Laboratories need a disposable 50 mL conical centrifuge tube with a screw cap. A user fills it, reads the volume through the wall, closes it with a gloved hand, spins it and pours or pipettes off the liquid above the sediment. The same tube may also be frozen, warmed in a block or sent by air. It is thrown away after one use, so it must be cheap and light.

It is delivered closed and gamma sterilised. Samples are mostly watery, and some hold ethanol. The outside is wiped with 70% ethanol or dilute bleach. Nothing that touches the sample may shed glue, oil or particles. The tube has to fit the racks, heating blocks and rotors that laboratories already own.

| Need | Target or limit |
|---|---|
| Yearly volume | 20 million |
| Contents | 50 mL, with at least 5 mL of air when closed |
| Scale | 5 to 50 mL in 2.5 mL steps, true to 1 mL |
| Heating block bore | 29.8 mm |
| Rotor seat | 75° included cone, 15 mm deep, rounded bottom |
| Length closed | 114 to 116 mm |
| Cap, for racks at 36 mm pitch | at most 35.5 mm across, 14 mm high |
| Opening for pipettes and pouring | at least 25 mm |
| Spin, in a matching seat | 12,000 × g |
| Inner pressure, closed | 95 kPa without a leak |
| Temperature, closed | −80 to 80 °C |
| Turn to close | less than one turn |
| Torque to close / open | at most 0.8 / 0.5 N m |
| Overtightening | survives 1.2 N m |
| Empty mass, closed | at most 14 g |
| Factory cost | about 0.20 US dollars |

The designer's answer:

**What spinning, freezing and air freight ask**

Spinning gives the largest load. Full, the tube weighs about 62 g, so at 12,000 × g it presses on its seat with 0.062 × 12,000 × 9.81 = 7.3 kN. The liquid also presses outward. With 86 mm of water above the shoulder, the pressure there is about 10 MPa.

Air freight gives the rated sealing load. At 95 kPa, a 28 mm mouth pushes the cap off with 0.095 × 616 = 59 N.

Freezing sets the air space. Water grows by about 9%, or 4.5 mL in 50, so the 5 mL of air is a real need. The 7 mL drawn is squeezed to 2.5 mL, and at 0 °C it then presses with 101 × 7 / 2.5 × 273 / 293 − 101 = 160 kPa, more than in air freight.

**Let the rotor carry the wall**

A tube that bore the spin alone would see a hoop stress of 10 × 12.9 / 1 = 130 MPa in a 1 mm wall. Polypropylene yields near 30 MPa, so the wall would have to exceed 4 mm. That breaks both the mass limit and the cost aim. The outside therefore follows the rotor seat, and the cavity backs the wall.

The tip has a 5 mm radius and the cone is 37.5° a side. Together they reach the 27.7 mm shoulder at a height of 14.8 mm. From there the body widens to 29.3 mm just under the neck, about 0.5° a side. That is the mould's draft, and it leaves almost 0.5 mm on the diameter in a 29.8 mm block.

The wall is 1.0 mm. At 1.5 mm the closed tube would weigh nearly 16 g. Under 95 kPa outside a rotor, the hoop stress at the top scale line is only 0.095 × 13.6 / 0.92 = 1.4 MPa.

**A neck as wide as the body**

A neck at the 25 mm limit would cut the pressure load from 59 to 47 N. But the body's bore reaches 27.3 mm, and a solid core pin could not leave through it. The bore therefore keeps widening upward, to 28 mm at the rim, and one plain pin forms it all.

The neck is 30.4 mm outside. It is wider than the block's bore, but it starts above the closed cap's lower edge and never has to enter.

**Clear tube, tougher cap**

Polycarbonate is clearer than polypropylene, but it costs several times as much. Polystyrene is cheap and clear, but brittle, and it softens not far above 80 °C. The tube is medical polypropylene, clear enough at 1 mm to show sediment.

The cap is red HDPE. It stays tough in deep cold, it is soft enough for a lip to follow the mouth, and it can be pushed off a threaded core.

**Sealing without a third piece**

A soft liner under the cap would seal on the rim. It adds 20 million discs a year, and perhaps glue near the sample. It also seals only while the thread keeps pressing, and plastic threads relax. A plug lip moulded on the cap seals against the bore instead, so its grip does not depend on how hard the user tightened.

The lip's sealing face is 1.6 mm high with 3° of taper, widest at its root. Just under the mouth's R0.5 lead-in it is 0.3 mm larger than the bore, and at its lower end 0.2 mm. Below that it narrows to 27.5 mm to find the mouth. Lip and mouth are each held to ±0.08 mm on the diameter, so the upper interference lies between about 0.15 and 0.47 mm.

Pressure domes the cap's top, which swings the lip inward off the bore. The top is therefore a lens inside the lip, 2 mm thick at the edge and 3 mm in the middle. Bending stiffness goes with the cube of thickness, so it is 2.4 to 8 times as stiff there as a plain 1.5 mm top. Taken as a freely supported disc of 16 mm radius, 2.75 mm thick at the gate dimple, it bears 1.275 × 0.095 × (16 / 2.75)² = 4 MPa. The price is a longer cooling time, estimated at 15 s.

**Closing in less than a turn**

The ridges climb 5 mm over their length. With one start at 3.2 mm pitch, that takes 1.6 turns. One start at 6.4 mm would be quick, but has half the flank and pulls unevenly. Two starts at 3.2 mm pitch give a 6.4 mm lead, and the cap comes free after 280°.

The lead angle is atan(6.4 / (π × 31.4)) = 3.7°, far below a friction angle of about 11°. The cap stays where it is set and needs no latch.

The tube's ridges measure 32.0 mm over the crests and the cap's 30.9 mm, an overlap of 0.55 mm a side. Rounded crests leave 0.3 mm of straight flank. Over two arcs of 240° at full height that is 39 mm², so the 59 N of pressure loads it to 1.5 MPa.

The rim meets the cap's ceiling as a stop. At 1.2 N m and a friction of 0.2, the pull is at most about 1,200 / (4.7 + 2.9) = 160 N, the two arms being thread and rim. The flanks then bear 4 MPa.

**A scale placed by volume**

Each of the 19 lines stands where the inside cone and tapered bore hold its volume. The 50 mL line is at 100.7 mm, just clear of the cap's edge at 103 mm. Lines at each 5 mL span 60° of arc, the others 50°.

Printing on a smooth wall makes the simplest mould, but each line then moves with the print's registration. I mould the lines as grooves 0.08 mm deep and ink them, so the mould fixes their height. This costs tooling, as the next section shows.

With lines alone the user would have to count up from the tip. A numeral is therefore printed beside each 5 mL line when the grooves are inked. It only names its line, so a small shift of the print does no harm.

**Moulding 20 million pairs**

Both pieces are injection moulded. With the cap's 15 s of cooling, a shot takes about 20 s. At 6,000 hours a year, 20 million pieces then need 19 cavities, so each mould has at least 24.

The tube is gated at its tip. A one-piece cavity forms the body, so no parting line crosses it, and two splits form the neck. The cavity's scale ridges would hold the tube fast. The polished pin therefore draws first, and the wall shrinks inward. Cold, that is 0.016 × 14 = 0.22 mm; still warm, I estimate 0.1 mm, which only just frees the 0.08 mm grooves and has to be tested. The pin's separate movement is the cost of moulded lines.

The cap is gated in a dimple in its top. A stripper ring pushes it off the core while warm. Its ridges must stretch from 30.9 to 32.5 mm, about 5%, so they are rounded and fade at the ends. The 36 grip flutes run out through the top, and both faces of the lip have draft.

**Putting it together**

There are no bought parts. Mouth and lip are gauged after moulding. The tube's wall is flame treated, the grooves are inked and the numerals printed, and the ink is cured. The cap is set square on the neck and screwed down to a set torque. Samples are leak tested and spun. The closed tubes are packed in bags printed with the warning about ethanol, and sterilised.

A second, loose cap is set out beside the closed tube. It is no part of the unit; with it the set weighs 15.5 g.

**Check against the brief**

- Volume a year: met by 24 or more cavities for each piece, at the assumed 20 s.
- Contents: met, 50 mL with about 7 mL of air under the closed cap.
- Scale: steps met, with numerals printed beside the 5 mL lines. The drawn lines are true to about 0.02 mL; moulded tubes are to be tested.
- Block and rotor seat: met, 29.3 mm body and a 75° cone 14.8 mm long.
- Closed length: met, 115 mm.
- Cap: met, 35 mm across and 12 mm high.
- Opening: met, 27.8 mm at the neck's narrowest.
- Spin: to be tested, and only in a seat that carries cone and wall and leaves the cap hanging free.
- Pressure and temperature: to be tested together. HDPE softens at 80 °C, and three times the rated pressure would leave the top domed. Ethanol closed in and warmed to 80 °C goes above 95 kPa, outside the rating. A leak there could scald or catch fire, so each bag carries a printed warning not to warm ethanol in a closed tube. That narrows the brief's 80 °C and stays open: the buyer must agree to it, or the cap be made for the higher pressure. Freezing a full tube also exceeds the rating, at 160 kPa. Either the seal is shown to hold that, or the buyer is asked for a smaller fill when freezing. In deep cold the lip shrinks more than the mouth, so lots at the low end of interference need testing. Polypropylene is brittle at −80 °C, and a frozen tube may crack if dropped; what drop it must survive has still to be asked of the buyer.
- Turn to close: missed at the worst angle. It takes 280° from where the ridges catch, but a cap may first turn up to 180° to catch, 460° in all. Ridges of 170° on neck and cap would bring that to 350°, but how their ends pass each other as the cap turns has still to be worked out. They would leave 130° of each at full height, so the 59 N of pressure would load the flanks to 59 / (39 × 130 / 240) = 2.8 MPa, to be tested at 80 °C.
- Torque: to be tested. I estimate 0.6 N m to close and 0.3 to open.
- Overtightening: 4 MPa on the flanks, or 160 / (39 × 130 / 240) = 7.6 MPa with the shorter ridges; to be tested.
- Mass: met, 12.2 g.
- Sterilising and wiping: to be tested on both materials and on the printed numerals.
- Shedding: no glue is used, but freedom from oil and particles isn't shown. The moulds must run without release oil, and rinsings of opened tubes be checked for both.
- Cost: not costed. Two pieces, no liner, common plastics and a thin wall serve it. The moulded grooves and thick cap top work against it.

Two more limits remain. Above about 0.35 mm of interference, the neck may take a small permanent stretch. The tolerances allow 0.47 mm. Unless such pairs prove to stay tight, the lip must be drawn for 0.25 mm and both diameters held to ±0.05 mm, which keeps the interference between 0.15 and 0.35 mm. The HDPE cap is not for the autoclave. The model still has the longer ridges on neck and cap. The ink, the numerals and the bag are not drawn in it.

design.py (build123d, millimetres) builds the pieces and their assembly, and ends with product, the parts list, where each made piece names the folder of its shop programs. Its other words: bodies: what moves as one, the first standing still; joints: a tree, each at 0 in the pose drawn; holds_by: the pair that keeps a setting, or hand, or load; stops: copies that meet at the end of a range; order: each copy with the way it comes from, and how far; show: about six seconds of the product at work; comes_out: pulls right out; beside: lies by the product; tube: a soft hose that may be pinched shut; yearly: how many are made in a year; spec: the ratings, loads, sizes and flows of such a product; lead: screwed in along its way; tolerances: datums, sizes and fits that matter, by piece.

FILE: design.py
"""50 mL conical centrifuge tube with a two-start screw cap that seals by a plug lip."""
from math import atan, cos, degrees, pi, radians, sin, tan

from build123d import *


# Tube: tip at z = 0, mouth up. Body, cone and length are those of the standard "tube 50".
LENGTH = 113.5
WALL = 1.0
BODY_D, SHOULDER_D = 29.3, 27.7
CONE_ANGLE = 37.5  # a side
TIP_R, SHOULDER_R, RIM_R = 5, 2.5, 0.25
NECK_D, BORE_D, NECK_H = 30.4, 28, 9
BORE_DRAFT = 0.5
MOUTH_R = 0.5  # lead-in at the mouths of tube and cap
STEP_H, STEP_R = 1.5, 2  # from the neck down to the body

# Scale lines, each at the level of its volume, inked grooves here
MARKS_ML = [5 + 2.5 * k for k in range(19)]
TICK_W, TICK_V, TICK_R = 0.35, 0.1, 0.15  # a V with a round root, a third as deep as the wall shrinks inward off its pin
LONG_TICK, SHORT_TICK = 60, 50  # degrees of arc

# Thread of neck and cap: right hand, each ridge fading out at both ends
STARTS, PITCH = 2, 3.2
RIDGE_ARC, FADE_ARC, RIDGE_PHASE = 280, 20, -45
RIDGE_W, RIDGE_H, FLANK_ANGLE, CREST_R = 2.0, 0.8, 30, 0.25
RIDGE_DROP = 3  # from the rim to the upper end of the neck's ridge

# Cap: open edge at z = 0, top up. Its outside suits racks and rotors for the standard "tube 50".
CAP_D, CAP_H, CAP_BORE = 35, 12, 32.5
CAP_TOP, ROOT_R = 1.5, 0.6  # over the tube's rim
LENS_EDGE, LENS_MIDDLE = 2, 3  # inside the lip the top is thicker, so that pressure doesn't swing the lip off the bore
SKIRT_DRAFT, INNER_DRAFT = 1.5, 1
TOP_R, EDGE_R = 0.7, 0.25
FLUTES, FLUTE_W, FLUTE_DEPTH = 36, 2.1, 0.25  # each flute narrows toward the band
FLUTE_DRAFT, FLUTE_SIDE = 1.3, 25  # degrees
BAND_H = 1.2  # plain, at the open edge
DIMPLE_D, DIMPLE_DEPTH, PIP_D = 2.6, 0.25, 1
LIP_H, LIP_BORE, LIP_TIP, LIP_DRAFT = 3, 26.4, 0.5, 1
LIP_SQUEEZE = 0.3  # on the diameter, just under the lead-in of the tube's mouth
SEAL_TOL = 0.08  # plus or minus, on the diameters of lip and mouth
PLUG_H, PLUG_TAPER = 1.6, 3  # the lip's sealing face, widest at its root; the rest leads it in

YAW, ROLL = 10, -60
SPARE_AT = (-90, -78)

CONE, FLANK = radians(CONE_ANGLE), tan(radians(FLANK_ANGLE))
CONE_H = (SHOULDER_D / 2 - TIP_R * cos(CONE)) / tan(CONE) + TIP_R * (1 - sin(CONE))
NECK_Z = LENGTH - NECK_H
BODY_Z = NECK_Z - STEP_H
TAPER = (BODY_D - SHOULDER_D) / 2 / (BODY_Z - CONE_H)
CEILING_Z = CAP_H - CAP_TOP
SEAT_Z = LENGTH - CEILING_Z  # the closed cap's open edge, with its ceiling on the rim
LEAD = STARTS * PITCH
NECK_RIDGE_Z = LENGTH - RIDGE_DROP - LEAD * RIDGE_ARC / 360
CAP_RIDGE_Z = NECK_RIDGE_Z - SEAT_Z - RIDGE_W + FLANK * (CAP_BORE - NECK_D) / 2  # flank bears on flank when closed


def body_r(z):
    return SHOULDER_D / 2 + TAPER * (z - CONE_H)


def shoulder(inset):
    """Radius and height of the corner between cone and body, so far inside the outer face."""
    z = CONE_H + inset * tan(CONE / 2)
    return body_r(z) - inset, z


def level(ml):
    """Height of so many millilitres: the inside cone, then the tapered bore."""
    r, z = shoulder(WALL)
    in_bore = 1000 * ml - pi * r**3 / (3 * tan(CONE))
    return z + ((r**3 + 3 * TAPER * in_bore / pi) ** (1 / 3) - r) / TAPER


def corners(sketch, *points):
    return [sketch.vertices().sort_by_distance(point)[0] for point in points]


def tube_section(inset, mouth_d, draft=0):
    """Half of the tube's outer form (inset 0) or of the room in it (inset by the wall)."""
    tip_r = TIP_R - inset
    tangent = (tip_r * cos(CONE), TIP_R - tip_r * sin(CONE))
    step = [(BODY_D / 2 - inset, BODY_Z), (mouth_d / 2 - NECK_H * tan(radians(draft)), NECK_Z)]
    with BuildSketch() as half:
        with BuildLine():
            RadiusArc((0, inset), tangent, -tip_r)
            Polyline(tangent, shoulder(inset), *step, (mouth_d / 2, LENGTH), (0, LENGTH), (0, inset))
        make_face()
        fillet(corners(half, shoulder(inset)), SHOULDER_R - inset)
        fillet(corners(half, *step), STEP_R)
    return half.sketch


def cap_section(inset):
    """Half of the cap's outer form, on a rib (inset 0) or in a flute."""
    edge = (CAP_D / 2 - inset - CAP_H * tan(radians(SKIRT_DRAFT)), CAP_H)
    with BuildSketch() as half:
        Polygon((0, 0), (CAP_D / 2 - inset, 0), edge, (0, CAP_H), align=None)
        fillet(corners(half, edge), TOP_R)
    return half.sketch


def thread(root_d, z, way):
    """Rounded ridges that climb from z on a wall of root_d and stand outward (way 1) or inward (way -1)."""
    foot = 0.15  # buried in the wall
    base, crest = RIDGE_W / 2 + foot * FLANK, RIDGE_W / 2 - RIDGE_H * FLANK
    land = [(way * RIDGE_H, -crest), (way * RIDGE_H, crest)]
    with BuildSketch() as section:
        Polygon((-way * foot, -base), *land, (-way * foot, base), align=None)
        fillet(corners(section, *land), CREST_R)
    with BuildPart() as ridge:
        for angle in range(0, RIDGE_ARC + 1, 5):
            # Toward each end the ridge dwindles until it lies within the wall
            fade = max(0, 1 - min(angle, RIDGE_ARC - angle) / FADE_ARC) ** 2
            with BuildSketch(Plane(Rot(0, 0, angle) * Location(Plane.XZ))):
                with Locations((root_d / 2 - way * 2 * foot * fade, z + LEAD * angle / 360)):
                    add(scale(section.sketch, 1 - 0.7 * fade, about=(0, 0, 0), mode=Mode.PRIVATE))
        loft()
    return [Rot(0, 0, RIDGE_PHASE + 360 * k / STARTS) * ridge.part for k in range(STARTS)]


def make_tube():
    with BuildSketch() as tick:
        Polygon((-TICK_V, 0), (TICK_V, -TICK_W), (TICK_V, TICK_W), align=None)
        fillet(corners(tick, (-TICK_V, 0)), TICK_R)
    with BuildPart() as tube:
        with BuildSketch(Plane.XZ):
            add(tube_section(0, NECK_D))
        revolve(axis=Axis.Z)
        add(thread(NECK_D, NECK_RIDGE_Z, 1))
        with BuildSketch(Plane.XZ):
            add(tube_section(WALL, BORE_D, BORE_DRAFT))
        revolve(axis=Axis.Z, mode=Mode.SUBTRACT)
        mouth, rim = tube.faces().sort_by(Axis.Z)[-1].edges().sort_by(SortBy.RADIUS)
        fillet(mouth, MOUTH_R)
        fillet(rim, RIM_R)
        # Scale lines, the longer ones at each 5 mL
        for ml in MARKS_ML:
            with BuildSketch(Plane.XZ):
                with Locations((body_r(level(ml)), level(ml))):
                    add(tick.sketch)
            revolve(axis=Axis.Z, revolution_arc=SHORT_TICK if ml % 5 else LONG_TICK, mode=Mode.SUBTRACT)
    return tube.part


def make_cap():
    seal_r, taper = (BORE_D + LIP_SQUEEZE) / 2, tan(radians(PLUG_TAPER))
    tip_r, lip_z = LIP_BORE / 2 + LIP_H * tan(radians(LIP_DRAFT)), CEILING_Z - LIP_H
    skirt_root = (CAP_BORE / 2 - CEILING_Z * tan(radians(INNER_DRAFT)), CEILING_Z)
    plug_root, plug_end = (seal_r + MOUTH_R * taper, CEILING_Z), (seal_r - (PLUG_H - MOUTH_R) * taper, CEILING_Z - PLUG_H)
    lip_root, middle = (LIP_BORE / 2, CAP_H - LENS_EDGE), (0, CAP_H - LENS_MIDDLE)
    with BuildPart() as flute:
        with BuildSketch(Plane.YZ.offset(CAP_D / 2)):
            with Locations((0, BAND_H)):
                Trapezoid(FLUTE_W, CAP_H, 90 + FLUTE_DRAFT, align=(Align.CENTER, Align.MIN))
        extrude(amount=-2 * TOP_R, taper=FLUTE_SIDE)
        with BuildSketch(Plane.XZ):
            add(cap_section(FLUTE_DEPTH))
        revolve(axis=Axis.Z, mode=Mode.SUBTRACT)
    # Room for the neck, round the plug lip and under the lens
    with BuildSketch() as room:
        with BuildLine():
            TangentArc(middle, lip_root, tangent=(1, 0))
            Polyline(lip_root, (tip_r, lip_z), (tip_r + LIP_TIP, lip_z), plug_end, plug_root, skirt_root,
                     (CAP_BORE / 2, 0), (0, 0), middle)
        make_face()
        fillet(corners(room, skirt_root, lip_root), ROOT_R)
        fillet(corners(room, plug_root), RIM_R)
    with BuildPart() as cap:
        with BuildSketch(Plane.XZ) as half:
            add(cap_section(0))
            add(room.sketch, mode=Mode.SUBTRACT)
            fillet(corners(half, (CAP_BORE / 2, 0)), MOUTH_R)
            fillet(corners(half, (CAP_D / 2, 0)), EDGE_R)
            # Round-bottomed dimple round the gate's pip
            with Locations(((DIMPLE_D + PIP_D) / 4, CAP_H)):
                Ellipse((DIMPLE_D - PIP_D) / 4, DIMPLE_DEPTH, mode=Mode.SUBTRACT)
        revolve(axis=Axis.Z)
        add(thread(CAP_BORE, CAP_RIDGE_Z, -1))
        with PolarLocations(0, FLUTES):
            add(flute.part, mode=Mode.SUBTRACT)
    return cap.part


TILT = atan((CAP_D - SHOULDER_D) / 2 / (SEAT_Z - CONE_H))
TIP_HEIGHT = SHOULDER_D / 2 * cos(TILT) - CONE_H * sin(TILT)
LYING = Pos(0, 0, TIP_HEIGHT) * Rot(0, 0, YAW) * Rot(0, degrees(TILT) - 90, 0) * Rot(0, 0, ROLL)

if __name__ == "__main__":
    tube, cap = make_tube(), make_cap()
    assembly = Compound(children=[
        LYING * tube,  # Tube-1
        LYING * Pos(0, 0, SEAT_Z) * cap,  # Cap-1
        Pos(*SPARE_AT) * cap,  # Cap-2
    ])

AXIS = list(Plane(LYING).z_dir)
MOUTH = list((LYING * Pos(0, 0, LENGTH)).position)
GRIP = list((LYING * Pos(0, 0, SEAT_Z + CAP_H / 2)).position)  # midway between the fingers on the skirt
PAIR = ["Cap-1", "Tube-1"]
# The cap's travel, in degrees from closed
UNLOADED = 2  # the rim no longer presses
LIP_OUT = round(360 * PLUG_H / LEAD)
FREE = RIDGE_ARC  # the thread lets go, and the cap can be lifted off
# N mm, of rim, lip and thread; a cap that has stood shut has relaxed, and opens with half as much
CLOSING = [[FREE, 2], [LIP_OUT, 5], [LIP_OUT - 30, 200], [UNLOADED, 370], [0, 600]]
OPENING = [[angle, torque / 2] for angle, torque in reversed(CLOSING)]
TURNING = {"joint": "cap", "grip": "Cap-1", "at": GRIP, "hold": "Tube-1", "by": [PAIR], "source": "worked"}
CARRYING = {"mate": "tube 50 hole", "grip": "Cap-1", "at": GRIP, "by": ["weight"], "source": "worked"}
# The sealing faces of mouth and lip are held about their drawn sizes, so that every cap presses in every tube
MOUTH_SEAL = {"at": [BORE_D / 2, 0, LENGTH - PLUG_H / 2], "size": [-SEAL_TOL, SEAL_TOL]}
LIP_SEAL = {"at": [(BORE_D + LIP_SQUEEZE) / 2, 0, CEILING_Z - PLUG_H / 2], "size": [-SEAL_TOL, SEAL_TOL]}

product = {
    "name": "50 mL conical centrifuge tube with screw cap",
    "yearly": 20_000_000,
    "pieces": {
        "Tube": {"folder": "tube", "material": "PP medical", "finish": "clear"},
        "Cap": {"folder": "cap", "material": "HDPE", "finish": "#dc2840 plastic"},
    },
    "tolerances": {"Tube": {"features": [MOUTH_SEAL]}, "Cap": {"features": [LIP_SEAL]}},
    "bodies": {"tube": ["Tube-1"], "cap": ["Cap-1"]},
    # Friction on the self-locking thread and on the lip, drawn at its squeeze, keeps the cap shut; the ceiling stops on the rim
    "joints": [{"name": "cap", "type": "screw", "on": "tube", "moves": "cap", "at": MOUTH, "axis": AXIS, "pitch": LEAD,
                "range": [0, FREE], "comes_out": True, "holds_by": PAIR}],
    "stops": [{"joint": "cap", "at": 0, "between": PAIR}],
    "beside": ["Cap-2"],
    "order": [{"put": ["Tube-1"]},
              {"put": ["Cap-1"], "from": AXIS, "travel": 15, "lead": LEAD, "at": MOUTH},
              {"put": ["Cap-2"], "from": [0, 0, 1], "travel": 20}],
    "show": [{"move": {"cap": FREE}, "seconds": 3}, {"move": {"cap": 0}, "seconds": 3}],
    "spec": {
        "mates": [["Tube-1", "tube 50"]],
        "wetted": PAIR, "meets": ["water", "ethanol", "bleach"], "range_c": [-80, 80], "bar": 0.95,
        "rcf": 12000,  # in a rotor cavity that carries the cone and the wall
        "grams": 15.5,  # with the second cap
        "loads": [{"in": "Tube-1", "bar": 0.95}, {"joint": "cap", "newton_metres": 1.2}],
        "acts": [
            {"act": "tube from hole", **CARRYING, "curve": [[0, 0.12], [100, 0.12]]},
            {"act": "screw cap open", **TURNING, "from": 0, "to": FREE, "curve": OPENING},
            {"act": "screw cap close", **TURNING, "from": FREE, "to": 0, "curve": CLOSING},
            {"act": "tube into hole", **CARRYING, "curve": [[0, -0.12], [100, -0.12]]},
        ],
    },
}
